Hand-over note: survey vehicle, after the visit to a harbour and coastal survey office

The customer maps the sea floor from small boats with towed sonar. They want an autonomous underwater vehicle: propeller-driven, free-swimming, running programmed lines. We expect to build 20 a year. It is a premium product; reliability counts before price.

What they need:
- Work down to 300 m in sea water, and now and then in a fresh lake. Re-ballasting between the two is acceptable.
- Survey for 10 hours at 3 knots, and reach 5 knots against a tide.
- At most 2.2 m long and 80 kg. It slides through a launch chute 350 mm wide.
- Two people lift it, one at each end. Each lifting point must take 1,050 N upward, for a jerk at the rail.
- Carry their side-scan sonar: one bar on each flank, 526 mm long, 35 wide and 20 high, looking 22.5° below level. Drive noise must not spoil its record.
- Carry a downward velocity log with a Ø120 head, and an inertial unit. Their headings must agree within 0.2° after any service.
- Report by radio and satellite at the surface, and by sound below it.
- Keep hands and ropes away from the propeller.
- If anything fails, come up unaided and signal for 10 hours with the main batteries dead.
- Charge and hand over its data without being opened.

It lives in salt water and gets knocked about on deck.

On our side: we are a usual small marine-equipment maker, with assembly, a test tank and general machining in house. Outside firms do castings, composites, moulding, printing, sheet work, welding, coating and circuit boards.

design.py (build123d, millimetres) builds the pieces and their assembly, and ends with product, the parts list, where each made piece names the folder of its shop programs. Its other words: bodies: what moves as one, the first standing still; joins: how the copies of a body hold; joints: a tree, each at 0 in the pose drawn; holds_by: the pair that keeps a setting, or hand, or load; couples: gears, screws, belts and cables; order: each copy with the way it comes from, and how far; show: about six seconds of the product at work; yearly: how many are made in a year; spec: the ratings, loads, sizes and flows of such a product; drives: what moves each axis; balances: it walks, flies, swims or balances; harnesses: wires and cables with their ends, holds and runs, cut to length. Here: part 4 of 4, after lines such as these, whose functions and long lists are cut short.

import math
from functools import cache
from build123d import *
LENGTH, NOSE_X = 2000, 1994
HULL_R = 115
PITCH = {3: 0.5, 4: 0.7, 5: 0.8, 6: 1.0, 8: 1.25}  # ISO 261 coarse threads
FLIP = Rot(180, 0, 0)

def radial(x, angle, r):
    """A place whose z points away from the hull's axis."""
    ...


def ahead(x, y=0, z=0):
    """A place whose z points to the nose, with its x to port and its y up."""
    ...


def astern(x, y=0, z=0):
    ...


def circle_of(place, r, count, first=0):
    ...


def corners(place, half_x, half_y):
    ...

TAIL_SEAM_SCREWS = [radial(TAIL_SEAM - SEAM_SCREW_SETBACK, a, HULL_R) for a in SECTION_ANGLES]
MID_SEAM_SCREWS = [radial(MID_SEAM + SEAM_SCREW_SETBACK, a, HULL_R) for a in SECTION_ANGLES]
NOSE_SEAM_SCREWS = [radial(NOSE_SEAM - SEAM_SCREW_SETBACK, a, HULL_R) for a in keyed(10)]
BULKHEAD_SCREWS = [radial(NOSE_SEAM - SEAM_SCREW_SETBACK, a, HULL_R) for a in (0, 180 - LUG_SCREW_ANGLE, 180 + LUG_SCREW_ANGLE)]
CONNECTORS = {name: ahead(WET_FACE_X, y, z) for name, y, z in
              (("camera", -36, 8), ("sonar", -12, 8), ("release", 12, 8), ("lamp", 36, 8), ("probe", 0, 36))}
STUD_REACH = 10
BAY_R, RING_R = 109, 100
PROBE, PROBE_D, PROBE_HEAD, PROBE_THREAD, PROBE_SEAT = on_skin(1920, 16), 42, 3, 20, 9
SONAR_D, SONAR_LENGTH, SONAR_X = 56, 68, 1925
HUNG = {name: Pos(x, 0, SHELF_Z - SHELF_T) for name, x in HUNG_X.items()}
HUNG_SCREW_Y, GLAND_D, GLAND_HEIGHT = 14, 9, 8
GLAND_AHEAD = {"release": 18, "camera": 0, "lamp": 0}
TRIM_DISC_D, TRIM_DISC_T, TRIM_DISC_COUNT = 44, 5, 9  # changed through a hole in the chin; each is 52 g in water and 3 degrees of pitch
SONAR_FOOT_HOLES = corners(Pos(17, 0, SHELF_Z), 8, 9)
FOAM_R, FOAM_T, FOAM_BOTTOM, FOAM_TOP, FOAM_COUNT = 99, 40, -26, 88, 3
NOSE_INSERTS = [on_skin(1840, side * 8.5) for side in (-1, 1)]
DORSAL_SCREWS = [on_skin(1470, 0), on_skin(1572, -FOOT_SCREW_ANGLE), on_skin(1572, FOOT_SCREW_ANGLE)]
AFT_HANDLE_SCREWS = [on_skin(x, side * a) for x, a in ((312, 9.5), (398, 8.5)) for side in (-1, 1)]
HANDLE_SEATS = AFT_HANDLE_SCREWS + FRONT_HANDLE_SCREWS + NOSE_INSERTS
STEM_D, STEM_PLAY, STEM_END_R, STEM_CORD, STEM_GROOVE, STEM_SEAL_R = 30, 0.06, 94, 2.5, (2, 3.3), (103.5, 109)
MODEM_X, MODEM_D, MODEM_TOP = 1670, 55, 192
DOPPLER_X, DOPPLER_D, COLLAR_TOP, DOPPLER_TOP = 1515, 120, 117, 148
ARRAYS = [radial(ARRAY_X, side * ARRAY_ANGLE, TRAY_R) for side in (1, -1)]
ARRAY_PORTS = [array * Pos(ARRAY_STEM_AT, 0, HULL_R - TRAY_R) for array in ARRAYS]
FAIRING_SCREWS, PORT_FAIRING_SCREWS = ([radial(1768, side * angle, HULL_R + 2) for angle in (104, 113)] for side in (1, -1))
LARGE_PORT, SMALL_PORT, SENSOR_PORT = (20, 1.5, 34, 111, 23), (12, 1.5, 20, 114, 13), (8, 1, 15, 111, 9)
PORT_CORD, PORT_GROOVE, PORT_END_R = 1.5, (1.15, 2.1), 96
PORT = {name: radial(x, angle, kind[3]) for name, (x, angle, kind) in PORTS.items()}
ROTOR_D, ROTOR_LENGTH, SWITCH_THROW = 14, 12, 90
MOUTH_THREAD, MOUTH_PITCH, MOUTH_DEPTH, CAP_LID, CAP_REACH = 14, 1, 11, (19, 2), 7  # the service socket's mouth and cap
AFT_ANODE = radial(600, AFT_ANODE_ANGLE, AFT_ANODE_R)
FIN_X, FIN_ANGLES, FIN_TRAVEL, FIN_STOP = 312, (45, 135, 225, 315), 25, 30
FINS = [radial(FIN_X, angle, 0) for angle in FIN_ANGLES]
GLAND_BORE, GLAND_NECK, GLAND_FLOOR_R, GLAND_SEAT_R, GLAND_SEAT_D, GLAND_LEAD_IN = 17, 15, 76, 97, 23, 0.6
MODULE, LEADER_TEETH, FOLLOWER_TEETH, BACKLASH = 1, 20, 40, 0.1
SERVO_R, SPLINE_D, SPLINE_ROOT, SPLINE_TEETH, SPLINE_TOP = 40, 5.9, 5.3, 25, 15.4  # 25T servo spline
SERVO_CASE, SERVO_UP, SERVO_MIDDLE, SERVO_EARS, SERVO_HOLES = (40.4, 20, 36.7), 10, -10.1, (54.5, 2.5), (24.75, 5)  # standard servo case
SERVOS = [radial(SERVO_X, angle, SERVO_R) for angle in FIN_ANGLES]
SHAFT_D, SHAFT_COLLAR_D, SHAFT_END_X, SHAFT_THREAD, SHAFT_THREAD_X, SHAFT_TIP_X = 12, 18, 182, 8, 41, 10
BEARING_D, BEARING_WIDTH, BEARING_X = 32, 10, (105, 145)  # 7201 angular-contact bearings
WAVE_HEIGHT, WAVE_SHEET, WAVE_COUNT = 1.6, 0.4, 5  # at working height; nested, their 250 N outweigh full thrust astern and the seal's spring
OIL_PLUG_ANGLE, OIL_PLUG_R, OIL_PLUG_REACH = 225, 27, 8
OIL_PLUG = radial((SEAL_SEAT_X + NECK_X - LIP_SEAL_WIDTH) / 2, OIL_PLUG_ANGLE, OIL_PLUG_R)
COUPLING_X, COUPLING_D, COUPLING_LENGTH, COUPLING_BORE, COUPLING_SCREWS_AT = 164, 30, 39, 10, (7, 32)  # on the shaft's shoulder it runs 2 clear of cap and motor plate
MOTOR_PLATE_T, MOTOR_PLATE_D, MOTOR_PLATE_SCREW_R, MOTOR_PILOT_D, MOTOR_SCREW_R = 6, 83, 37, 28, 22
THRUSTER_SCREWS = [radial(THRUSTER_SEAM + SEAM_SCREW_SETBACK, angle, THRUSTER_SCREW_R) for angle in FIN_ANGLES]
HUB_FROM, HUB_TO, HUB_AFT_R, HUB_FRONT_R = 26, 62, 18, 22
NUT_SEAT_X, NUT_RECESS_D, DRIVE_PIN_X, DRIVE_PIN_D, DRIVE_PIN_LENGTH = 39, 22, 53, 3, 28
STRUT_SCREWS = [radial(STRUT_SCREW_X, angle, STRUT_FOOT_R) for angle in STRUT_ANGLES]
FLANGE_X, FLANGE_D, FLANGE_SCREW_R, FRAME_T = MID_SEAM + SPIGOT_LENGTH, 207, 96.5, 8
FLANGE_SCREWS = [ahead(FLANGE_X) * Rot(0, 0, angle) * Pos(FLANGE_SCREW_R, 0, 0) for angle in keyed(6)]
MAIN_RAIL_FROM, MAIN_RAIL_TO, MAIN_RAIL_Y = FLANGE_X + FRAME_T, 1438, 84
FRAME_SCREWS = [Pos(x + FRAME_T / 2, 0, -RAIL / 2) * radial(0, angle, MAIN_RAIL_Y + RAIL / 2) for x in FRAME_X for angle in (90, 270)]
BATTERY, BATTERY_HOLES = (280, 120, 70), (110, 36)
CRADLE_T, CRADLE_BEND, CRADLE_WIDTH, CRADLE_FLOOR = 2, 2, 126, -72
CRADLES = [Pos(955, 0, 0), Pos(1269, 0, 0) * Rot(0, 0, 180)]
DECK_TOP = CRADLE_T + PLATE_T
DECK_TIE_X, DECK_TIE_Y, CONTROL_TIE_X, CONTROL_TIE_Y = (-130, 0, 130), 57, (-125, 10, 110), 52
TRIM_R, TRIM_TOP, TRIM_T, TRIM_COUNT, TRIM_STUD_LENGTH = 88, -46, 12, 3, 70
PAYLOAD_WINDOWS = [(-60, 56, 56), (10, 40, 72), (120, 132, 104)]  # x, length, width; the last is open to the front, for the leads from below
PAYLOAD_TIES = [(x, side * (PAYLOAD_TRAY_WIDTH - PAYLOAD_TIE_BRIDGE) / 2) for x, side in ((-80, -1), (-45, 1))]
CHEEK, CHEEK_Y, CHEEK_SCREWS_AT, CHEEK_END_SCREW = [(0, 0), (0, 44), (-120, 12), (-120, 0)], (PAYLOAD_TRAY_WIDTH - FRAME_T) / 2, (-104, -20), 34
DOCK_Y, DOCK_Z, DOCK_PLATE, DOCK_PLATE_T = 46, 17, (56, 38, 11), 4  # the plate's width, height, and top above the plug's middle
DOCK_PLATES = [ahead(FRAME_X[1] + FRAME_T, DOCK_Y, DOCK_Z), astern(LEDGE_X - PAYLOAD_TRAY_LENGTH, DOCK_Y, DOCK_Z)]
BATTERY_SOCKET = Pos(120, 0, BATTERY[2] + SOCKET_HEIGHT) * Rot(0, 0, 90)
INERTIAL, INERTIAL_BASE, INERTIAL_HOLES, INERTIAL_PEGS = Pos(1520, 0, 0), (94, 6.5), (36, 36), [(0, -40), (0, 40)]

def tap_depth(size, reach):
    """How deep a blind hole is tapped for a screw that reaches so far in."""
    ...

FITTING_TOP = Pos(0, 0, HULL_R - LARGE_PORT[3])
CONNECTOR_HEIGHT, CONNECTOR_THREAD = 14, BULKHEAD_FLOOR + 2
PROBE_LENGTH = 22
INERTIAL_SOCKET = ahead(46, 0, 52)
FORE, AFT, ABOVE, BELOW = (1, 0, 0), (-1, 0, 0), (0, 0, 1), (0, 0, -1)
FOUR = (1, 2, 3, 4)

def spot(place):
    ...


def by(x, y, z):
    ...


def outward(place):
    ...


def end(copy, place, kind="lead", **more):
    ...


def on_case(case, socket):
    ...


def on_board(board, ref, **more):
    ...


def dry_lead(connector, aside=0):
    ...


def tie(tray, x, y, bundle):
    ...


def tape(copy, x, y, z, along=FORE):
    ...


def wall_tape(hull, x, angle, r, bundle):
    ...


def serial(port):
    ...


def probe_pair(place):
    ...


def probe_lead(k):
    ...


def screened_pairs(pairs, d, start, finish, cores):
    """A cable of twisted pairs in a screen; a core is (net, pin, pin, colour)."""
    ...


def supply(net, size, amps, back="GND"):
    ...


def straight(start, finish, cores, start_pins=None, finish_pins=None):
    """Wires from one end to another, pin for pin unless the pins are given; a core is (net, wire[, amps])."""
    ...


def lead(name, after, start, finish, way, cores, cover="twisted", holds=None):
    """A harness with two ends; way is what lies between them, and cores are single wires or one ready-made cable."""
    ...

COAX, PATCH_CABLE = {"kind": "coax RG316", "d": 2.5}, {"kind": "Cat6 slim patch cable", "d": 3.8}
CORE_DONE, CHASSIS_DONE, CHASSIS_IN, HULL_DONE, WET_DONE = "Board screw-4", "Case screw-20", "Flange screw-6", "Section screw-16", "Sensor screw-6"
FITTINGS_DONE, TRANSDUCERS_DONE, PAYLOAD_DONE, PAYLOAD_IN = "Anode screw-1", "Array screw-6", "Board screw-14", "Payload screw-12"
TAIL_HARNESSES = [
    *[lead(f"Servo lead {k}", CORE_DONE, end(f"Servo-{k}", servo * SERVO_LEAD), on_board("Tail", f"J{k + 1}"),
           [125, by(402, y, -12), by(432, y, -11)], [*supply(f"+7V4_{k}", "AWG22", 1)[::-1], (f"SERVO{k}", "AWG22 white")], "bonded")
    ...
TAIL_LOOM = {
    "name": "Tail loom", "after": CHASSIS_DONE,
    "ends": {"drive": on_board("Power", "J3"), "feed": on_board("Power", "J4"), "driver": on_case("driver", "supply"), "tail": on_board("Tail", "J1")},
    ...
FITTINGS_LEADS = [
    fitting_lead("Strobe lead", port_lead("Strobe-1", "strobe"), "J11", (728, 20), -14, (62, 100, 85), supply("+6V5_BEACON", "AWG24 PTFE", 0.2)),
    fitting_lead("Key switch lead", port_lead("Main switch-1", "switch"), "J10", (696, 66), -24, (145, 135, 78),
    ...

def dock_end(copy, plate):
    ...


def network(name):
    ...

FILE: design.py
def payload_bus(start, finish, start_pins, finish_pins):
    cores = (("BUS_A", "white"), ("BUS_B", "brown"), ("FRONT_PROBE", "green"), ("GND", "screen"))
    return screened_pairs(2, 4, start, finish, [(net, a, b, colour) for (net, colour), a, b in zip(cores, start_pins, finish_pins)])


DOCK_PINS = {"supply": (1, 9), "release": (2, 10), "bus": (3, 11, 4, 12), "sonar": (5, 13, 6, 14), "camera": (7, 15, 8, 16)}
RELEASE = supply("+6V5_RELEASE", "AWG24 PTFE", 0.5, "DROP")
CAMERA_PLUG = ahead(1668, -60, 24) * Rot(0, 0, 90)  # an inline pair that frees the bulkhead; it hangs beside its tape and is listed on the cheek

PAYLOAD_LOOM = {
    "name": "Payload loom", "after": CHASSIS_DONE,
    "ends": {"feed": on_board("Power", "J7"), "recorder": on_case("recorder", "supply"), "sonar": on_case("recorder", "sonar"),
             "camera": on_case("recorder", "camera"), "plug": dock_end("Payload plug-1", DOCK_PLATES[0])},
    "holds": {"t0": tie("Deck-1", DECK_TIE_X[-1], DECK_TIE_Y, 6.4), **{f"t{k}": tie("Deck-2", x, DECK_TIE_Y, 6.4) for k, x in enumerate(DECK_TIE_X[:2], 1)},
              "t3": tape("Deck-2", 1380, DECK_TIE_Y, DECK_TOP + 3.5)},
    "runs": [{"via": ["feed", 150, by(1008, 38, 60), "t0", 56, by(1112, 57, 13), "t1", 132, "t2", 113, "t3", 56, "plug"], "cover": "braid"},
             {"via": ["t1", 135, by(1214, 46, 62), "recorder"], "cover": "twisted"},
             {"via": ["plug", 75, "sonar"], "cover": "twisted"}, {"via": ["plug", 80, "camera"], "cover": "twisted"}],
    "wires": straight("feed", "plug", supply("+24V_PAYLOAD", "AWG20 PTFE", 2.6), (1, 6), DOCK_PINS["supply"])
    + straight("feed", "plug", RELEASE, (9, 5), DOCK_PINS["release"]) + straight("feed", "recorder", supply("+24V_PAYLOAD", "AWG20 PTFE", 0.4), (2, 7))
    + straight("plug", "sonar", network("SIDESCAN"), DOCK_PINS["sonar"]) + straight("plug", "camera", network("CAMERA"), DOCK_PINS["camera"]),
    "cables": [payload_bus("feed", "plug", (3, 4, 10, 8), DOCK_PINS["bus"])],
}

TRAY_LOOM = {
    "name": "Tray loom", "after": PAYLOAD_DONE,
    "ends": {"socket": dock_end("Payload socket-1", DOCK_PLATES[1]), "board": on_board("Payload", "J1"),
             "sonar": on_case("transceiver", "network"), "camera": end("Payload cheek-1", CAMERA_PLUG * FLIP, "JST SM 4", mates="Camera pigtail.b")},
    "holds": {"port": tie("Payload tray-1", *PAYLOAD_TIES[1], 6), "starboard": tie("Payload tray-1", *PAYLOAD_TIES[0], 2.2),
              "cheek": tape("Payload cheek-1", 1626, FRAME_T / 2 - CHEEK_Y + 1.4, 19)},
    "runs": [{"via": ["socket", 85, by(1500, 58, 12), "port", 150, by(1556, 64, 26), by(1556, 52, 60), by(1580, 48, 70), "board"], "cover": "braid"},
             {"via": ["socket", 70, by(1467, DOCK_Y, -4), "sonar"], "cover": "twisted"},
             {"via": ["socket", 145, by(1468, 20, 12), by(1467, -42, 4), "starboard", 135, by(1572, -60, 14), "cheek", 32, "camera"], "cover": "twisted"}],
    "wires": straight("socket", "board", supply("+24V_PAYLOAD>+24V", "AWG20 PTFE", 2.6), DOCK_PINS["supply"], (1, 5))
    + straight("socket", "board", RELEASE, DOCK_PINS["release"], (7, 4))
    + straight("socket", "sonar", network("SIDESCAN"), DOCK_PINS["sonar"]) + straight("socket", "camera", network("CAMERA"), DOCK_PINS["camera"]),
    "cables": [payload_bus("socket", "board", DOCK_PINS["bus"], (2, 3, 8, 6))],
}

CHASSIS_HARNESSES = [
    lead("Aft battery lead", CHASSIS_DONE, end("Battery-1", CRADLES[0] * Pos(0, 0, CRADLE_FLOOR) * BATTERY_SOCKET, "XT60"), on_board("Power", "J1"),
         [95, by(1052, 2, 58)], supply("PACK1", "AWG16 silicone", 7.1)[::-1]),
    lead("Front battery lead", CHASSIS_DONE, end("Battery-2", CRADLES[1] * Pos(0, 0, CRADLE_FLOOR) * BATTERY_SOCKET, "XT60"), on_board("Power", "J2"),
         [105, by(1126, -16, 38), "t", 100, by(1048, -32, 56)], supply("PACK2", "AWG16 silicone", 7.1)[::-1],
         holds={"t": tape("Deck-1", 1078, -36, DECK_TOP + 3.2)}),
    lead("Emergency battery lead", CHASSIS_DONE, on_case("reserve", "supply"), on_board("Power", "J12"), [100, by(888, -30, 58)], supply("RESERVE", "AWG24 PTFE", 0.4)),
    lead("Beacon lead", CHASSIS_DONE, on_case("radio", "beacon"), on_board("Power", "J13"),
         [115, by(596, -44, 14), "t0", 102, "t1", 105, by(794, -30, 12), "deck", 90, by(846, -10, 36), by(864, -6, 42)], supply("+6V5_BEACON", "AWG24 PTFE", 0.3),
         holds={"deck": tape("Deck-1", 820, -14, DECK_TOP + 1.3),
                **{f"t{k}": tie("Control tray-1", x, -CONTROL_TIE_Y, 2.2) for k, x in enumerate(CONTROL_TIE_X[1:])}}),
    lead("Sump leak probe", CHASSIS_DONE, probe_lead(5), on_board("Power", "J14"),
         [115, by(801, -10, -66), by(801, -48, -58), "t", 144, by(804, -66, 14), by(858, -60, 42)], probe_pair("MIDDLE"),
         holds={"t": tape("Chassis flange-1", MAIN_RAIL_FROM + 1.2, -60, -18, ABOVE)}),
    lead("Computer lead", CHASSIS_DONE, on_case("computer", "supply"), on_board("Power", "J5"), [138, by(760, 6, 38), by(794, 2, 36), by(838, -2, 44)],
         supply("+24V_COMPUTER", "AWG22 PTFE", 0.8) + serial("BUS")),
    lead("Radio lead", CHASSIS_DONE, on_case("radio", "computer"), on_case("computer", "radio"), [110, by(606, 28, 62)], {"kind": "USB cable", "d": 3.5, "amps": 0.6}),
    lead("Recorder network", CHASSIS_DONE, on_case("computer", "network"), on_case("recorder", "computer"),
         [170, by(730, -42, 62), by(794, -58, 18), "t0", 132, "t1", 132, "t2", 122, by(1112, -54, 14)], PATCH_CABLE,
         holds={f"t{k}": tie("Deck-1", x, -DECK_TIE_Y, 3.8) for k, x in enumerate(DECK_TIE_X)}),
    lead("Side-scan supply", PAYLOAD_DONE, on_board("Payload", "J8"), on_case("transceiver", "supply"),
         [145, by(1656, 54, 36), by(1680, 46, 6), by(1664, 36, -18)], supply("+24V_SIDESCAN", "AWG22 PTFE", 0.9)),
    lead("Inertial unit lead", PAYLOAD_DONE, end("Inertial unit-1", INERTIAL * INERTIAL_SOCKET, "Micro-Fit 2x3"), on_board("Payload", "J10"), [60],
         [("+24V_INERTIAL", "AWG24 PTFE red", 0.5), *serial("INERTIAL"), ("GND", "AWG24 PTFE black", 0.5), *serial("DOPPLER")]),
]


def bulkhead_lead(name, start, ref, y, cores):
    """Its loop lets the bulkhead be held a hand's width from the hull while the plug goes in."""
    return lead(name, HULL_DONE, start, on_board("Payload", ref, fitted_in_place=True), [260, by(1694, y, 50), by(1670, y, 76), by(1604, y, 76), by(1612, y, 56)], cores)


def floor_lead(name, start, ref, way, cores, walls, edge):
    """It is taped to the floor of the empty hull, at (station, angle), and comes up through the tray's open front, at (station, side), once that is in."""
    holds = {f"t{k}": wall_tape("Main", *wall, RING_R, 2.4) for k, wall in enumerate(walls)}
    holds["edge"] = {**tape("Payload tray-1", edge[0], edge[1] * (PAYLOAD_WINDOWS[-1][2] / 2 - 1.5), -FRAME_T / 2, ABOVE), "after": PAYLOAD_IN}
    return lead(name, TRANSDUCERS_DONE, start, on_board("Payload", ref, after=PAYLOAD_IN), way, cores, holds=holds)


ARRAY_CORES = [*[(f"ROW{row}+", row, colour) for row, colour in zip(FOUR, ("white", "green", "grey", "blue"))], ("SCREEN", 5, "screen"),
               *[(f"ROW{row}-", row + 5, colour) for row, colour in zip(FOUR, ("brown", "yellow", "pink", "red"))]]
PAYLOAD_HARNESSES = [
    lead("Modem lead", PAYLOAD_IN, end("Acoustic modem-1", radial(MODEM_X, 0, STEM_END_R) * FLIP), on_board("Payload", "J9"), [105],
         supply("+24V_MODEM", "AWG24 PTFE", 0.3) + serial("MODEM")),
    floor_lead("Doppler log lead", end("Doppler log-1", radial(DOPPLER_X, 180, STEM_END_R) * FLIP), "J7",
               [145, by(1535, 0, -76), "t0", 125, by(1680, -42, -60), "edge", 95, by(1672, -48, 30), by(1652, -50, 44)],
               supply("+24V_DOPPLER", "AWG24 PTFE", 0.2) + serial("DOPPLER"), [(1640, 165)], (1682, -1)),
    floor_lead("Front leak probe", probe_lead(2), "J11", [45, by(1626, 0, -96), "t0", 125, by(1676, -32, -60), "edge", 65, by(1670, -36, 28)],
               probe_pair("FRONT"), [(1650, 176)], (1675, -1)),
    floor_lead("Bay leak probe", probe_lead(4), "J12", [80, by(1461, 4, -96), "t0", 127, "t1", 120, by(1678, 38, -60), "edge", 70, by(1676, 32, 28)],
               probe_pair("FRONT"), [(DOPPLER_X, 197), (1640, 195)], (1688, 1)),
    # An array's round plug passes the bore of its stem
    *[lead(f"{side.title()} array cable", PAYLOAD_IN, end(f"Sonar array-{k}", port * Pos(0, 0, STEM_END_R - HULL_R) * FLIP), on_case("transceiver", side),
           [150, by(1668, way * 58, -34), by(1700, way * 36, -44)],
           screened_pairs(4, 4.4, "a", "b", [(f"{side.upper()}_{net}", pin, pin, colour) for net, pin, colour in ARRAY_CORES]))
      for k, side, way, port in zip((1, 2), ("starboard", "port"), (-1, 1), ARRAY_PORTS)],
    lead("Camera pigtail", HULL_DONE, dry_lead("camera", 2), end("Payload cheek-1", CAMERA_PLUG, "JST SM 4", mates="Tray loom.camera", fitted_in_place=True),
         [260, by(1694, -30, 44), by(1660, -34, 64), by(1616, -48, 60), by(1660, -60, 56), by(1698, -56, 42)], network("CAMERA")),
    bulkhead_lead("Camera supply", dry_lead("camera", -2), "J2", -42, supply("+24V_CAMERA", "AWG24 PTFE", 0.2)),
    bulkhead_lead("Obstacle sonar lead", dry_lead("sonar"), "J3", -14, supply("+24V_SONAR", "AWG24 PTFE", 0.2) + serial("SONAR")),
    bulkhead_lead("Magnet lead", dry_lead("release"), "J4", 18, RELEASE),
    bulkhead_lead("Lamp lead", dry_lead("lamp"), "J5", 38, supply("+24V_LAMP", "AWG24 PTFE", 0.5, "LAMP_LOW")),
    bulkhead_lead("Water probe lead", dry_lead("probe"), "J6", -5, supply("+24V_WATER", "AWG26 PTFE", 0.1) + serial("WATER")),
]


def wet_cable(name, after, connector, unit, gland, way, amps):
    mouth = CONNECTORS[connector] * Pos(0, 0, CONNECTOR_HEIGHT)
    plug = end(f"Bulkhead connector-{list(CONNECTORS).index(connector) + 1}", mouth, "M8 8", keyed="coloured locking sleeves")
    return lead(f"{name} wet cable", after, plug, end(unit, gland), way, {"kind": "polyurethane subsea cable", "d": 4.5, "amps": amps})


GLANDS = {name: place * Pos(GLAND_AHEAD[name], 0, GLAND_HEIGHT) for name, place in HUNG.items()}
WET_HARNESSES = [
    wet_cable("Camera", WET_DONE, "camera", "Camera-1", GLANDS["camera"], [115, by(1836, -20, 2)], 0.2),
    wet_cable("Obstacle sonar", WET_DONE, "sonar", "Obstacle sonar-1", astern(SONAR_X, 0, 16), [150, by(1840, -8, 18)], 0.2),
    wet_cable("Magnet", WET_DONE, "release", "Release magnet-1", GLANDS["release"], [64], 0.5),
    wet_cable("Lamp", WET_DONE, "lamp", "Lamp-1", GLANDS["lamp"], [160, by(1880, 16, 4)], 0.5),
    wet_cable("Water probe", "Foam nut-2", "probe", "Water probe-1", PROBE * Pos(0, 0, -PROBE_HEAD - PROBE_LENGTH) * FLIP,
              [450, by(1868, 26, 30), by(1920, 58, 24), by(1952, 24, 50), by(1950, -36, 44), by(1932, -66, 6), by(1904, -44, -14), by(1902, -16, 20)], 0.1),  # its loop lets the nose come right off
]

HARNESSES = [*TAIL_HARNESSES, TAIL_LOOM, *FITTINGS_LEADS, PAYLOAD_LOOM, TRAY_LOOM, *CHASSIS_HARNESSES, *PAYLOAD_HARNESSES, *WET_HARNESSES]


# ---- Product

ALUMINIUM, SHEET, STAINLESS, ACETAL, BRASS, NYLON = "aluminium 6061-T6", "aluminium 5052-H32", "stainless steel 316", "acetal (POM)", "brass C360", "PA12"
YELLOW, GREY, BLACK = "#e3c012 paint", "#74838c paint", "#1c1d21 paint"
SERVO = "digital servo, standard case, steel gears 275:1, absolute magnetic encoder, 7.4 V, 3.2 N m"
MOTOR = "brushless motor 64 x 78, 48 V 400 W, 1.9 N m, 2000 rpm, Hall sensors"
BEARING = "angular-contact ball bearing 7201, ceramic hybrid, 12 x 32 x 10"
DOPPLER_LOG = "Doppler velocity log, four beams, 1 MHz, 24 V 4 W, 300 m"
CAMERA = "subsea network camera, 24 V 3 W, 300 m"
LAMP = "subsea LED lamp, 24 V 10 W, 300 m"
STROBE = "subsea LED strobe with pressure switch, 6 to 9 V 1 W, M12 x 1.5 foot"
KEY_SWITCH = "subsea key switch with detents and potted leads, two poles, 60 V 1 A, M20 x 1.5"
SERVICE_SOCKET = "subsea charging and Ethernet socket with sealing cap and potted leads, 6 pins, 60 V 8 A, M20 x 1.5"


def made(folder, material, finish):
    return {"folder": folder, "material": material, "finish": finish}


def unit(name, material, finish, grams, *threads):
    return {"bought": name, "material": material, "finish": finish, "grams": grams, "threads": list(threads)}


def stainless(name, finish="stainless steel"):
    return {"bought": name, "material": STAINLESS, "finish": finish}


def thread(male, d, length, place=Pos(), pitch=None):
    return {"male": male, "d": d, "pitch": pitch or PITCH[d], "from": list(place.position), "to": list((place * Pos(0, 0, -length)).position)}


def port_fitting(name, finish, grams, kind, length=None, threads=()):
    return unit(name, "titanium grade 2", finish, grams, thread(True, kind[0], length or kind[3] - PORT_END_R, pitch=kind[1]), *threads)


def names(piece, first, last):
    return [f"{piece}-{k}" for k in range(first, last + 1)]


def put(what, way, travel=40):
    """A step of the order; way is a direction, or a place along whose z the piece comes."""
    return {"put": [what] if isinstance(what, str) else what, "from": outward(way) if isinstance(way, Location) else list(way), "travel": travel}


def put_each(piece, places, first=1, travel=30):
    return [put(f"{piece}-{k}", place, travel) for k, place in enumerate(places, first)]


def group(name, *steps):
    return {"group": name, "steps": list(steps)}


def start(*what):
    return {"put": list(what)}


CLINCHED = {"Servo plate-1": names("Standoff", 1, 4), "Deck-1": names("Standoff", 5, 10), "Deck-2": names("Clinch nut", 9, 12),
            "Payload tray-1": names("Standoff", 11, 14), "Control tray-1": names("Clinch nut", 1, 8), "Nose shelf-1": ["Shelf nut-1"]}


def put_clinched(plate, way, travel=40):
    """A plate gets its nuts and standoffs from behind, on the press, before it is fitted."""
    name = f"clinched {plate.lower()}"
    return [group(name, start(plate), put(CLINCHED[plate], [-v for v in way])), put(f"@{name}", way, travel)]


HUNG_THREADS = [thread(False, 3, 8, Pos(0, y, 0)) for y in (-HUNG_SCREW_Y, HUNG_SCREW_Y)]

PIECES = {
    "Control hull": made("control_hull", ALUMINIUM, YELLOW),
    "Main hull": made("main_hull", ALUMINIUM, YELLOW),
    "Tail cone": made("tail_cone", ALUMINIUM, YELLOW),
    "Thruster housing": made("thruster_housing", ALUMINIUM, YELLOW),
    "Bulkhead": made("bulkhead", ALUMINIUM, "dark grey anodised aluminium"),
    "Nose shell": made("nose_shell", NYLON, YELLOW),
    "Chin cover": made("chin_cover", NYLON, YELLOW),
    "Nose shelf": made("nose_shelf", SHEET, "anodised aluminium"),
    "Buoyancy foam": made("buoyancy_foam", "foam", "orange paint"),
    "Drop weight": made("drop_weight", "mild steel S235", YELLOW),
    "Weight guide": made("weight_guide", NYLON, "white plastic"),
    "Trim disc": made("trim_disc", STAINLESS, "stainless steel"),
    "Front handle": made("front_handle", NYLON, GREY),
    "Aft handle": made("aft_handle", NYLON, GREY),
    "Handle sleeve": made("handle_sleeve", STAINLESS, "stainless steel"),
    "Handle insert": made("handle_insert", STAINLESS, "stainless steel"),
    "Dorsal fairing": made("dorsal_fairing", NYLON, GREY),
    "Modem saddle": made("modem_saddle", NYLON, YELLOW),
    "Doppler collar": made("doppler_collar", NYLON, BLACK),
    "Array tray": made("array_tray", ALUMINIUM, BLACK),
    "Starboard array fairing": made("starboard_array_fairing", NYLON, BLACK),
    "Port array fairing": made("port_array_fairing", NYLON, BLACK),
    "Mast fairing": made("mast_fairing", NYLON, BLACK),
    "Fin": made("fin", NYLON, "#303236 paint"),
    "Fin shaft": made("fin_shaft", STAINLESS, "stainless steel"),
    "Outer bush": made("outer_bush", ACETAL, "black plastic"),
    "Inner bush": made("inner_bush", ACETAL, "white plastic"),
    "Follower gear": made("follower_gear", BRASS, "brass"),
    "Leader gear": made("leader_gear", BRASS, "brass"),
    "Servo carrier": made("servo_carrier", ALUMINIUM, "anodised aluminium"),
    "Servo plate": made("servo_plate", SHEET, "anodised aluminium"),
    "Propeller shaft": {**made("propeller_shaft", STAINLESS, "stainless steel"), "threads": [thread(True, SHAFT_THREAD, NUT_SEAT_X - SHAFT_TIP_X, astern(0))]},
    "Propeller sleeve": made("propeller_sleeve", STAINLESS, "stainless steel"),
    "Bearing cap": made("bearing_cap", ALUMINIUM, "anodised aluminium"),
    "Motor plate": made("motor_plate", ALUMINIUM, "anodised aluminium"),
    "Propeller": made("propeller", NYLON, BLACK),
    "Spinner": {**made("spinner", ACETAL, "black plastic"), "threads": [thread(False, SHAFT_THREAD, tap_depth(SHAFT_THREAD, HUB_FROM - SHAFT_TIP_X), ahead(HUB_FROM))]},
    "Guard ring": made("guard_ring", "aluminium 6061-T4", YELLOW),
    "Guard strut": made("guard_strut", ALUMINIUM, YELLOW),
    "Chassis flange": made("chassis_flange", ALUMINIUM, "anodised aluminium"),
    "Ring frame": made("ring_frame", ALUMINIUM, "anodised aluminium"),
    "Main rail": made("main_rail", ALUMINIUM, "anodised aluminium"),
    "Control rail": made("control_rail", ALUMINIUM, "anodised aluminium"),
    "Trim weight": made("trim_weight", STAINLESS, "stainless steel"),
    "Trim hanger": made("trim_hanger", ALUMINIUM, "anodised aluminium"),
    "Battery cradle": made("battery_cradle", SHEET, "anodised aluminium"),
    "Deck": made("deck", SHEET, "anodised aluminium"),
    "Payload tray": made("payload_tray", ALUMINIUM, "anodised aluminium"),
    "Payload cheek": made("payload_cheek", ALUMINIUM, "anodised aluminium"),
    "Payload frame": made("payload_frame", ALUMINIUM, "anodised aluminium"),
    "Plug plate": made("plug_plate", SHEET, "anodised aluminium"),
    "Control tray": made("control_tray", SHEET, "anodised aluminium"),
    "Power board": made("power_board", "FR4", "green"),
    "Tail board": made("tail_board", "FR4", "green"),
    "Payload board": made("payload_board", "FR4", "green"),

    "Motor stator": unit(MOTOR, "aluminium, steel and copper", "black anodised aluminium", 950,
                         *[thread(False, 4, 8.5, place) for place in circle_of(astern(0), MOTOR_SCREW_R, 4)]),
    "Motor rotor": unit(MOTOR, "steel", "steel", 480),
    "Coupling": unit("flexible beam coupling 30 x 39, bores 10, 6 N m", "aluminium", "aluminium", 60,
                     *[thread(False, 5, 10, radial(x, 0, COUPLING_D / 2)) for x in COUPLING_SCREWS_AT]),
    "Bearing inner ring": unit(BEARING, "stainless steel", "steel", 11),
    "Bearing outer ring": unit(BEARING, "stainless steel", "steel", 25),
    "Wave washer": {**unit("wave spring washer for bearing 6201, 31.6 x 26.4 x 0.4, 50 N", "stainless spring steel 301", "stainless steel", 0.7), "flexible": True},
    # Only the seat's cup and the head's ring, about 1 thick, are rubber; each half is drawn as one solid
    "Face seal seat": unit("mechanical face seal seat 12 x 28, ceramic in a nitrile cup, 35 bar", "ceramic in rubber NBR", "white plastic", 9),
    "Face seal head": unit("mechanical face seal head 12 x 24, balanced pusher type, carbon in a sprung stainless shell, 35 bar", "carbon on rubber NBR", "stainless steel", 24),
    "Lip seal": unit("rotary shaft seal 12 x 22 x 7, spring-energised PTFE lip in a stainless case, 35 bar", "PTFE", "stainless steel", 6),
    "Oil plug": unit("sealing screw M5 x 8 with an O-ring under its button head, A4", STAINLESS, "stainless steel", 2, thread(True, 5, OIL_PLUG_REACH)),
    "Servo": unit(SERVO, "aluminium", "black anodised aluminium", 68),
    "Servo output": unit(SERVO, "steel", "steel", 2, thread(False, 3, 7, Pos(0, 0, SPLINE_TOP))),
    "Battery": unit("lithium-ion battery module 48 V 22 Ah, with BMS protection, fuse and thermistor", "cells in a PC-ABS case", "blue plastic", 4900,
                    *[thread(False, 5, 12, place) for place in corners(FLIP, *BATTERY_HOLES)]),
    "Emergency battery": unit("lithium primary battery 12 V 3 Ah, eight CR123A, with protection and thermistor", "cells in an ABS case", "red plastic", 165),
    "Computer": unit("fanless vehicle computer, 24 V 15 W", "aluminium", "black anodised aluminium", 550),
    "Radio": unit("UHF modem with WiFi and satellite receiver, outside antennas, USB 5 V 3 W; on its 6.5 V standby input a position beacon of 0.7 W mean",
                  "aluminium", "aluminium", 160),
    "Recorder": unit("sonar and video recorder with Ethernet switch, 24 V 8 W", "aluminium", "dark grey anodised aluminium", 600),
    "Sonar transceiver": unit("side-scan sonar transceiver 455 and 900 kHz, 24 V 20 W", "aluminium", "aluminium", 800),
    "Motor driver": unit("brushless motor driver 60 V 15 A with current limit", "aluminium", "red anodised aluminium", 80),
    "Inertial unit": unit("fibre-optic inertial navigation unit, 24 V 12 W", "aluminium", "grey paint", 1000),
    "Payload plug": unit("blind-mate panel plug, floating 1.5 each way, 2 x 8 Micro-Fit crimp contacts, 250 V 5 A", "PA6-GF30", "black plastic", 9),
    "Payload socket": unit("blind-mate panel socket with funnel mouth, 2 x 8 Micro-Fit crimp contacts, 250 V 5 A", "PA6-GF30", "black plastic", 10),
    "Leak probe": unit("self-adhesive leak probe with lead", "ABS", "white plastic", 1),
    "Acoustic modem": unit("acoustic modem with transducer, 24 V, 300 m", "polyurethane on aluminium", "black plastic", 520),
    "Doppler log": unit(DOPPLER_LOG, "aluminium", "black plastic", 650),
    "Doppler face": unit(DOPPLER_LOG, "polyurethane", "#7a1c1c plastic", 3),
    "Sonar array": unit("side-scan sonar transducer array 455 and 900 kHz, 300 m", "piezoceramic potted in epoxy", "#24262b plastic", 950),
    "Obstacle sonar": unit("obstacle sonar, 24 V 3 W, 300 m", "aluminium", "black plastic", 320, *[thread(False, 4, 8, hole * FLIP) for hole in SONAR_FOOT_HOLES]),
    "Camera": unit(CAMERA, "aluminium", "black anodised aluminium", 170, *HUNG_THREADS),
    "Camera window": unit(CAMERA, "acrylic", "clear", 4),
    "Lamp": unit(LAMP, "aluminium", "black anodised aluminium", 110, *HUNG_THREADS),
    "Lamp window": unit(LAMP, "glass", "clear", 5),
    "Release magnet": unit("permanent holding magnet 50 x 32 with release coil, potted, 250 N without current, 6 V 2.5 W to release", "steel", "black paint", 380,
                           *HUNG_THREADS),
    "Water probe": unit("conductivity, temperature and sound velocity sensor, 24 V 1 W", ACETAL, "#3f79b8 plastic", 25, thread(True, PROBE_THREAD, PROBE_LENGTH, pitch=1.5)),
    "Probe nut": unit("nylon locknut M20 x 1.5", "PA6", "black plastic", 2, thread(False, PROBE_THREAD, 5, FLIP, 1.5)),
    "Pinger": unit("self-contained acoustic locator pinger 37.5 kHz, M6 stud", "aluminium", "orange paint", 95, thread(True, 6, STUD_REACH)),
    "UHF antenna": port_fitting("potted subsea UHF antenna, M12 x 1.5 foot", "black plastic", 60, SMALL_PORT),
    "WiFi antenna": port_fitting("potted subsea WiFi antenna, M12 x 1.5 foot", "black plastic", 45, SMALL_PORT),
    "Satellite antenna": port_fitting("potted subsea GNSS and Iridium antenna, M12 x 1.5 foot", "black plastic", 80, SMALL_PORT),
    "Strobe": port_fitting(STROBE, "black plastic", 60, SMALL_PORT),
    "Strobe lens": unit(STROBE, "PC", "#b9bec6 plastic", 8),
    "Main switch": port_fitting(KEY_SWITCH, "titanium", 28, LARGE_PORT),
    "Switch rotor": unit(KEY_SWITCH, ACETAL, "black plastic", 3),
    "Service socket": port_fitting(SERVICE_SOCKET, "titanium", 28, LARGE_PORT,
                                   threads=[thread(False, MOUTH_THREAD, MOUTH_DEPTH - CAP_LID[1], FITTING_TOP * Pos(0, 0, -CAP_LID[1]), MOUTH_PITCH)]),
    "Socket cap": unit(SERVICE_SOCKET, ACETAL, "black plastic", 2, thread(True, MOUTH_THREAD, CAP_REACH, pitch=MOUTH_PITCH)),
    "Relief valve": port_fitting("pressure relief valve with vacuum port, opens at 0.3 bar, M20 x 1.5", "titanium", 30, LARGE_PORT),
    "Depth sensor": port_fitting("flush digital depth sensor 40 bar, 1 mbar steps, RS-485, 5 V, M8 x 1", "dark grey paint", 8, SENSOR_PORT),
    "Bulkhead connector": port_fitting("subsea bulkhead connector with leads, 8 pins, M12 x 1.5", "titanium", 22, SMALL_PORT, CONNECTOR_THREAD),
    "Anode": unit("zinc disc anode 34 x 6", "zinc", "zinc", 31),

    # The rings on spigots and stems are drawn as they sit, stretched 3 to 4 % onto their grooves
    "Section O-ring": {"bought": "ORING 196.44x3.53"},  # ISO 3601-1 size 265
    "Thruster O-ring": {"bought": "ORING 75.8x3.53"},
    "Stem O-ring": {"bought": "ORING 25x2.5"},
    "Array O-ring": {"bought": "ORING 11.5x2.5"},
    "Shaft O-ring": {"bought": "ORING 11.5x3"},
    "Large port O-ring": {"bought": "ORING 23x1.5"},
    "Small port O-ring": {"bought": "ORING 13x1.5"},
    "Sensor O-ring": {"bought": "ORING 9x1.5"},
    "Back-up ring": unit("PTFE washer 12.2 x 16.8 x 1", "PTFE", "white plastic", 0.2),
    "Thrust washer": unit("PTFE washer 12.2 x 16.8 x 1", "PTFE", "white plastic", 0.2),
    "Standoff": {"bought": "STANDOFF M3x12"},
    "Clinch nut": {"bought": "CLINCH M4"},
    "Stop pin": unit("slotted spring pin ISO 8752 4 x 16, heavy duty, 11.24 kN", "spring steel", "oiled spring steel", 0.93),
    "Spinner set screw": unit("set screw with nylon tip M4 x 10, A4", STAINLESS, "stainless steel", 0.6, thread(True, 4, 9)),
    "Foam washer": unit("large washer ISO 7093 M6, A4", STAINLESS, "stainless steel", 3),
    "Guide insert": stainless("INSERT M4x8"),
    "Shelf nut": stainless("CLINCH M6"),
    # All machine screws and set screws are A4 with a dry locking patch, which their standard names leave out
    "Section screw": stainless("ISO10642 M5x16", YELLOW),
    "Handle screw": stainless("ISO7380 M5x25", GREY),
    "Aft handle screw": stainless("ISO7380 M5x16", GREY),
    "Array screw": stainless("ISO4762 M5x20", "blackened steel"),
    "Transducer screw": stainless("ISO4762 M5x16", "blackened steel"),
    "Array fairing screw": stainless("TAPPING 2.9x9.5", "blackened steel"),
    **{piece: stainless(name) for name, pieces in {
        "ISO10642 M5x16": ["Nose screw", "Bulkhead screw"], "ISO10642 M5x12": ["Anode screw"], "ISO10642 M3x12": ["Fin screw"], "ISO10642 M4x16": ["Carrier screw"],
        "ISO4762 M3x10": ["Sensor screw"], "ISO4762 M4x10": ["Chin screw", "Sonar screw", "Cap screw"],
        "ISO4762 M4x12": ["Plate screw", "Guard screw", "Tray screw", "Inertial screw", "Core screw", "Guide screw", "Hanger screw", "Plug plate screw"],
        "ISO4762 M4x16": ["Motor screw", "Payload screw"], "ISO4762 M4x20": ["Frame screw"], "ISO4762 M5x16": ["Flange screw", "Rail screw"],
        "ISO4017 M6x70": ["Trim screw"], "ISO4017 M6x60": ["Disc bolt"],
        "ISO7380 M3x6": ["Leader screw", "Board screw"], "ISO7380 M3x8": ["Servo screw", "Plug screw"], "ISO7380 M4x8": ["Case screw"],
        "ISO7380 M5x12": ["Shelf screw", "Fairing screw", "Mast screw", "Cradle screw", "Thruster screw"],
        "ISO4026 M5x8": ["Gear set screw"], "ISO4026 M5x10": ["Coupling set screw"],
        "ISO2338 4x24": ["Fin pin", "Joint dowel"], "ISO2338 4x16": ["Core dowel", "Doppler dowel", "Payload dowel"], "ISO2338 3x28": ["Drive pin"],
        "ISO7089 M3": ["Leader washer"], "ISO7089 M8": ["Shaft washer"],
        "ISO7040 M8": ["Shaft locknut"], "ISO7040 M6": ["Foam nut", "Trim nut"], "ROD M6x165": ["Foam rod"],
    }.items() for piece in pieces},
}

THRUSTER_STEPS = group(
    "thruster",
    start("Thruster housing-1"), *[put(washer, FORE, 120) for washer in names("Wave washer", 1, WAVE_COUNT)],
    group("shaft", start("Propeller shaft-1"), put(["Bearing inner ring-1", "Bearing outer ring-1"], AFT, 100),
          put(["Bearing inner ring-2", "Bearing outer ring-2"], FORE, 60), put("Bearing cap-1", FORE),
          put("Coupling-1", FORE), put("Coupling set screw-1", ABOVE)),
    put("@shaft", FORE, 190), put(names("Cap screw", 1, 4), FORE, 70),
    group("motor", start("Motor stator-1", "Motor rotor-1"), put("Motor plate-1", AFT), put(names("Motor screw", 1, 4), AFT)),
    put("@motor", FORE), put(names("Plate screw", 1, 4), FORE, 100), put("Coupling set screw-2", ABOVE, 50),
    put("Lip seal-1", AFT, 100), put("Face seal seat-1", AFT, 80), put("Face seal head-1", AFT, 80), put("Propeller sleeve-1", AFT, 60),
    put("Drive pin-1", ABOVE, 25), put("Oil plug-1", OIL_PLUG), put(names("Thruster O-ring", 1, 2), FORE, 150))

SERVO_CORE_STEPS = group(
    "servo core",
    start("Servo carrier-1"),
    *[step for k, servo in zip(FOUR, SERVOS) for step in (
        put([f"Servo-{k}", f"Servo output-{k}"], servo), put(names("Servo screw", 4 * k - 3, 4 * k), servo),
        put(f"Leader gear-{k}", servo), put(f"Leader washer-{k}", servo), put(f"Leader screw-{k}", servo))],
    *put_clinched("Servo plate-1", FORE), put(names("Carrier screw", 1, 4), FORE), put("Motor driver-1", FORE), put(names("Case screw", 17, 18), FORE),
    put("Leak probe-1", AFT), put("Tail board-1", FORE), put(names("Board screw", 1, 4), FORE))

TAIL_STEPS = group(
    "tail",
    start("Tail cone-1"), put(names("Core dowel", 1, 2), FORE, 70),
    *[step for k, fin in zip(FOUR, FINS) for step in (
        put(f"Inner bush-{k}", fin), put(f"Shaft O-ring-{k}", fin), put(f"Back-up ring-{k}", fin), put(f"Shaft O-ring-{k + 4}", fin),
        put(f"Outer bush-{k}", fin), put(f"Fin shaft-{k}", fin, 60), put(f"Thrust washer-{k}", fin * FLIP, 22),
        group(f"follower {k}", start(f"Follower gear-{k}"), put(f"Stop pin-{k}", fin * FLIP)),
        put(f"@follower {k}", fin * FLIP, 20), put(f"Gear set screw-{k}", FORE, 150))],
    THRUSTER_STEPS, put("@thruster", AFT, 165), *put_each("Thruster screw", THRUSTER_SCREWS),
    put(names("Fin pin", 1, 4), AFT), *put_each("Fin", FINS, travel=110), *put_each("Fin screw", [fin * Rot(90, 0, 0) for fin in FINS]),
    # The core goes in with its servos centred and the fins held straight; the tail board stores what is left of each fin's zero
    SERVO_CORE_STEPS, put("@servo core", FORE, 180), put(names("Core screw", 1, 4), FORE, 70),
    group("guard", start("Guard ring-1"), put(names("Guard strut", 1, 4), FORE)), put("@guard", AFT, 120), *put_each("Guard screw", STRUT_SCREWS),
    put("Propeller-1", AFT, 60), put("Shaft washer-1", AFT), put("Shaft locknut-1", AFT),
    put("Spinner-1", AFT), put("Spinner set screw-1", ABOVE), put("Aft handle-1", ABOVE),
    *put_each("Handle sleeve", AFT_HANDLE_SCREWS), *put_each("Aft handle screw", AFT_HANDLE_SCREWS))

CHASSIS_STEPS = group(
    "chassis",
    start("Chassis flange-1"), put(names("Main rail", 1, 2), FORE), put(names("Rail screw", 1, 2), AFT),
    put(names("Control rail", 1, 2), AFT), put(names("Rail screw", 3, 4), FORE),
    put("Ring frame-1", FORE, 360), put("Ring frame-2", FORE), *put_each("Frame screw", FRAME_SCREWS),
    *[step for k in (1, 2) for step in (
        group(f"battery {k}", start(f"Battery cradle-{k}"), put(f"Battery-{k}", ABOVE, 90), put(names("Cradle screw", 4 * k - 3, 4 * k), BELOW)),
        put(f"@battery {k}", ABOVE, 190), *put_clinched(f"Deck-{k}", ABOVE, 110), put(names("Tray screw", 4 * k - 3, 4 * k), ABOVE))],
    *put_clinched("Control tray-1", ABOVE), put(names("Tray screw", 9, 12), ABOVE),
    put("Plug plate-1", FORE), put(names("Plug plate screw", 1, 2), FORE), put("Payload plug-1", FORE), put(names("Plug screw", 1, 2), FORE),
    put("Trim hanger-1", BELOW), put(names("Hanger screw", 1, 3), ABOVE), put(names("Trim screw", 1, 2), FORE, 90),
    put(["Computer-1", "Radio-1", "Recorder-1"], ABOVE, 25), put(names("Case screw", 1, 12), ABOVE),
    put("Power board-1", ABOVE), put(names("Board screw", 5, 10), ABOVE),
    put("Leak probe-5", FORE), put("Emergency battery-1", FORE), put(names("Case screw", 19, 20), FORE))

PAYLOAD_STEPS = group(
    "payload",
    start("Payload tray-1"), put(CLINCHED["Payload tray-1"], BELOW), put("Payload frame-1", FORE), put(names("Payload screw", 7, 8), FORE),
    put(names("Payload cheek", 1, 2), ABOVE), put(names("Payload screw", 5, 6), FORE), put(names("Payload screw", 1, 4), BELOW),
    put("Plug plate-2", AFT), put(names("Plug plate screw", 3, 4), AFT), put("Payload socket-1", AFT), put(names("Plug screw", 3, 4), AFT),
    put("Inertial unit-1", ABOVE, 25), put(names("Inertial screw", 1, 4), ABOVE), put("Sonar transceiver-1", BELOW), put(names("Case screw", 13, 16), BELOW),
    put("Payload board-1", ABOVE), put(names("Board screw", 11, 14), ABOVE))

MAIN_HULL_STEPS = group(
    "main hull",
    start("Main hull-1"), put(names("Payload dowel", 1, 2), FORE, 80), put("Doppler dowel-1", BELOW),
    {"put": ["Leak probe-4"], "path": [[0, 0, 40], [340, 0, 0]]}, {"put": ["Leak probe-2"], "path": [[0, 0, 40], [180, 0, 0]]},
    group("modem", start("Acoustic modem-1"), put(names("Stem O-ring", 1, 2), BELOW)),
    put("Modem saddle-1", ABOVE), put("@modem", ABOVE), put(names("Transducer screw", 1, 4), ABOVE),
    group("doppler log", start("Doppler log-1", *names("Doppler face", 1, 4)), put(names("Stem O-ring", 3, 4), ABOVE)),
    put("Doppler collar-1", BELOW), put("@doppler log", BELOW), put(names("Transducer screw", 5, 8), BELOW, 50),
    *[step for k, array in zip((1, 2), ARRAYS) for step in (
        group(f"array {k}", start(f"Sonar array-{k}"), put(names("Array O-ring", 2 * k - 1, 2 * k), array * FLIP)),
        put(f"Array tray-{k}", array), put(f"@array {k}", array), put(names("Array screw", 3 * k - 2, 3 * k), array))],
    put("Dorsal fairing-1", ABOVE, 80), *put_each("Fairing screw", DORSAL_SCREWS),
    PAYLOAD_STEPS, put("@payload", FORE, 330), put(names("Payload screw", 9, 12), FORE, 80))

BULKHEAD_STEPS = group(
    "bulkhead",
    start("Bulkhead-1"), put(names("Section O-ring", 5, 6), AFT), put(names("Small port O-ring", 5, 9), FORE),
    put([*names("Bulkhead connector", 1, 5), "Anode-2"], FORE, 60), put("Anode screw-2", FORE),
    group("shelf", start("Nose shelf-1"), put("Shelf nut-1", ABOVE)), put("@shelf", FORE), put(names("Shelf screw", 1, 4), FORE),
    put("Obstacle sonar-1", ABOVE), put(names("Sonar screw", 1, 4), BELOW),
    put("Release magnet-1", BELOW), put(["Camera-1", "Camera window-1"], BELOW), put(["Lamp-1", "Lamp window-1"], BELOW),
    group("guide", start("Weight guide-1"), put(names("Guide insert", 1, 2), ABOVE)), put("@guide", BELOW), put(names("Guide screw", 1, 2), ABOVE, 20),
    put(names("Sensor screw", 1, 6), ABOVE), put("Pinger-1", FORE), put(names("Foam rod", 1, 2), FORE),
    *[put(foam, FORE, 260) for foam in names("Buoyancy foam", 1, FOAM_COUNT)], put(names("Foam washer", 1, 2), FORE), put(names("Foam nut", 1, 2), FORE))

ORDER = [
    start("Control hull-1"), put("Joint dowel-1", FORE, 60), {"put": ["Leak probe-3"], "path": [[0, 0, 40], [130, 0, 0]]},
    *[step for ring, fitting, port in (
        ("Large port O-ring-1", ["Main switch-1", "Switch rotor-1"], "switch"), ("Large port O-ring-2", ["Service socket-1", "Socket cap-1"], "service"),
        ("Large port O-ring-3", "Relief valve-1", "valve"), ("Sensor O-ring-1", "Depth sensor-1", "depth"))
      for step in (put(ring, PORT[port]), put(fitting, PORT[port]))],
    put(names("Small port O-ring", 1, 4), ABOVE), put(["UHF antenna-1", "WiFi antenna-1", "Satellite antenna-1"], ABOVE),
    put(["Strobe-1", "Strobe lens-1"], ABOVE), put("Mast fairing-1", ABOVE, 270), put(names("Mast screw", 1, 2), ABOVE, 160),
    put("Anode-1", AFT_ANODE), put("Anode screw-1", AFT_ANODE), put(names("Section O-ring", 1, 2), AFT), put(names("Section O-ring", 3, 4), FORE),
    CHASSIS_STEPS, put("@chassis", FORE, 320), *[{"put": [f"Flange screw-{k}"], "path": [[20, 0, 0], [0, screw.position.Y / 2, screw.position.Z / 2]]} for k, screw in enumerate(FLANGE_SCREWS, 1)],
    MAIN_HULL_STEPS, put("@main hull", FORE, 730), *put_each("Section screw", MID_SEAM_SCREWS, 9),
    *[put(weight, AFT, 200) for weight in names("Trim weight", 1, TRIM_COUNT)], put(names("Trim nut", 1, 2), AFT, 150),
    TAIL_STEPS, put("@tail", AFT, 60), *put_each("Section screw", TAIL_SEAM_SCREWS),
    BULKHEAD_STEPS, put("@bulkhead", FORE, 60), *put_each("Bulkhead screw", BULKHEAD_SCREWS),
    group("nose", start("Nose shell-1"), *put_each("Handle insert", [insert * FLIP for insert in NOSE_INSERTS]),
          put("Water probe-1", PROBE), put("Probe nut-1", PROBE * FLIP, 25)),
    put(["@nose", "Chin cover-1"], FORE, 280), put(names("Chin screw", 1, 2), BELOW, 80), *put_each("Nose screw", NOSE_SEAM_SCREWS),
    put("Front handle-1", ABOVE, 80), *put_each("Handle sleeve", HANDLE_SEATS[4:], 5), *put_each("Handle screw", HANDLE_SEATS[4:]),
    put("Starboard array fairing-1", ARRAYS[0]), put("Port array fairing-1", ARRAYS[1]),
    *put_each("Array fairing screw", FAIRING_SCREWS + PORT_FAIRING_SCREWS),
    *[put(disc, BELOW, 90) for disc in names("Trim disc", 1, TRIM_DISC_COUNT)], put("Disc bolt-1", BELOW, 100),
    put("Drop weight-1", BELOW, 60),
]


def manoeuvre(turns, *deflections):
    return {"move": {"propeller": 360 * turns, **{f"fin {k}": FIN_TRAVEL * way for k, way in zip(FOUR, deflections)}}, "seconds": 1.2, "steady": True}


product = {
    "name": "Autonomous underwater vehicle, man-portable survey robot",
    "yearly": 20,
    "pieces": PIECES,
    "bodies": {
        "hull": ["Control hull-1"],
        # A thrust washer floats between gear and bush; it is counted with its fin
        **{f"fin {k}": [f"{piece}-{k}" for piece in ("Fin", "Fin screw", "Fin pin", "Fin shaft", "Thrust washer", "Follower gear", "Gear set screw", "Stop pin")] for k in FOUR},
        **{f"servo {k}": [f"{piece}-{k}" for piece in ("Servo output", "Leader gear", "Leader washer", "Leader screw")] for k in FOUR},
        "propeller": ["Propeller-1", "Propeller shaft-1", "Propeller sleeve-1", "Drive pin-1", "Shaft washer-1", "Shaft locknut-1", "Spinner-1", "Face seal head-1",
                      "Spinner set screw-1", "Coupling-1", "Motor rotor-1", *names("Coupling set screw", 1, 2), *names("Bearing inner ring", 1, 2)],
        "key": ["Switch rotor-1"],
    },
    "joins": [
        *[[f"{bush}-{k}", "Tail cone-1", "press"] for bush in ("Inner bush", "Outer bush") for k in FOUR],
        *[[f"Stop pin-{k}", f"Follower gear-{k}", "press"] for k in FOUR],
        *[[copy, plate, "press"] for plate, pressed in CLINCHED.items() for copy in pressed],
        *[[f"Core dowel-{k}", "Tail cone-1", "press"] for k in (1, 2)],
        *[[f"Guide insert-{k}", "Weight guide-1", "press"] for k in (1, 2)],  # knurled and melted in
        *[[f"Guard strut-{k}", "Guard ring-1", "weld"] for k in FOUR],  # TIG, in a jig; the hoop's own butt weld is not listed
        *[[f"Bearing inner ring-{k}", "Propeller shaft-1", "press"] for k in (1, 2)],
        *[[dowel, "Main hull-1", "press"] for dowel in ("Doppler dowel-1", *names("Payload dowel", 1, 2))], ["Joint dowel-1", "Control hull-1", "press"],
        *[[f"Handle insert-{k}", "Nose shell-1", "glue"] for k in (1, 2)],  # epoxy keeps it in while the handle is off; its head takes the load
        ["Face seal seat-1", "Thruster housing-1", "press"], ["Face seal head-1", "Propeller shaft-1", "press"], ["Lip seal-1", "Thruster housing-1", "press"],
        ["Leak probe-1", "Servo plate-1", "glue"], ["Leak probe-2", "Main hull-1", "glue"], ["Leak probe-3", "Control hull-1", "glue"],
        ["Leak probe-4", "Main hull-1", "glue"], ["Leak probe-5", "Chassis flange-1", "glue"],
        ["Drop weight-1", "Release magnet-1", "magnet"],
    ],
    "joints": [  # a fin's range is the controller's; its pin meets a lug 5 degrees further on
        *[{"name": f"fin {k}", "type": "hinge", "on": "hull", "moves": f"fin {k}", "at": spot(fin * Pos(0, 0, GLAND_SEAT_R)), "axis": outward(fin),
           "range": [-FIN_TRAVEL, FIN_TRAVEL]} for k, fin in zip(FOUR, FINS)],
        *[{"name": f"servo {k}", "type": "hinge", "on": "hull", "moves": f"servo {k}", "at": spot(servo * Pos(0, 0, SERVO_UP)), "axis": outward(servo)}
          for k, servo in zip(FOUR, SERVOS)],
        {"name": "propeller", "type": "hinge", "on": "hull", "moves": "propeller", "at": spot(ahead(BEARING_X[0])), "axis": list(FORE)},
        {"name": "key", "type": "hinge", "on": "hull", "moves": "key", "at": spot(PORT["switch"]), "axis": outward(PORT["switch"]),
         "range": [0, SWITCH_THROW], "holds_by": ["Main switch-1", "Switch rotor-1"]},
    ],
    "couples": [{"follows": f"servo {k}", "drive": f"fin {k}", "ratio": -FOLLOWER_TEETH / LEADER_TEETH, "between": [f"Leader gear-{k}", f"Follower gear-{k}"]} for k in FOUR],
    "drives": [
        *[{"joint": f"fin {k}", "by": [f"Servo-{k}", f"Servo output-{k}"], "rated": 2, "peak": 6, "speed": 60, "brake": False} for k in FOUR],
        {"joint": "propeller", "by": ["Motor stator-1", "Motor rotor-1"], "rated": 1.9, "peak": 2.8, "speed": 12000, "brake": False},
    ],
    "balances": True,
    "harnesses": HARNESSES,
    "order": ORDER,
    "show": [manoeuvre(2, 1, 1, -1, -1), manoeuvre(4, -1, -1, 1, 1), manoeuvre(6, 1, -1, -1, 1), manoeuvre(8, -1, 1, 1, -1), manoeuvre(10, 0, 0, 0, 0)],
    "spec": {
        "size": [LENGTH, None, None], "depth_m": 300, "ip": 68, "volts": 48, "run_hours": 10,
        "grams": 70000,
        "watts": 205,  # mean draw on a survey at 3 knots
        "loads": [{"on": handle, "newtons": 1050, "way": list(ABOVE)} for handle in ("Front handle-1", "Aft handle-1")],  # half the weight at 3 g
    },
}
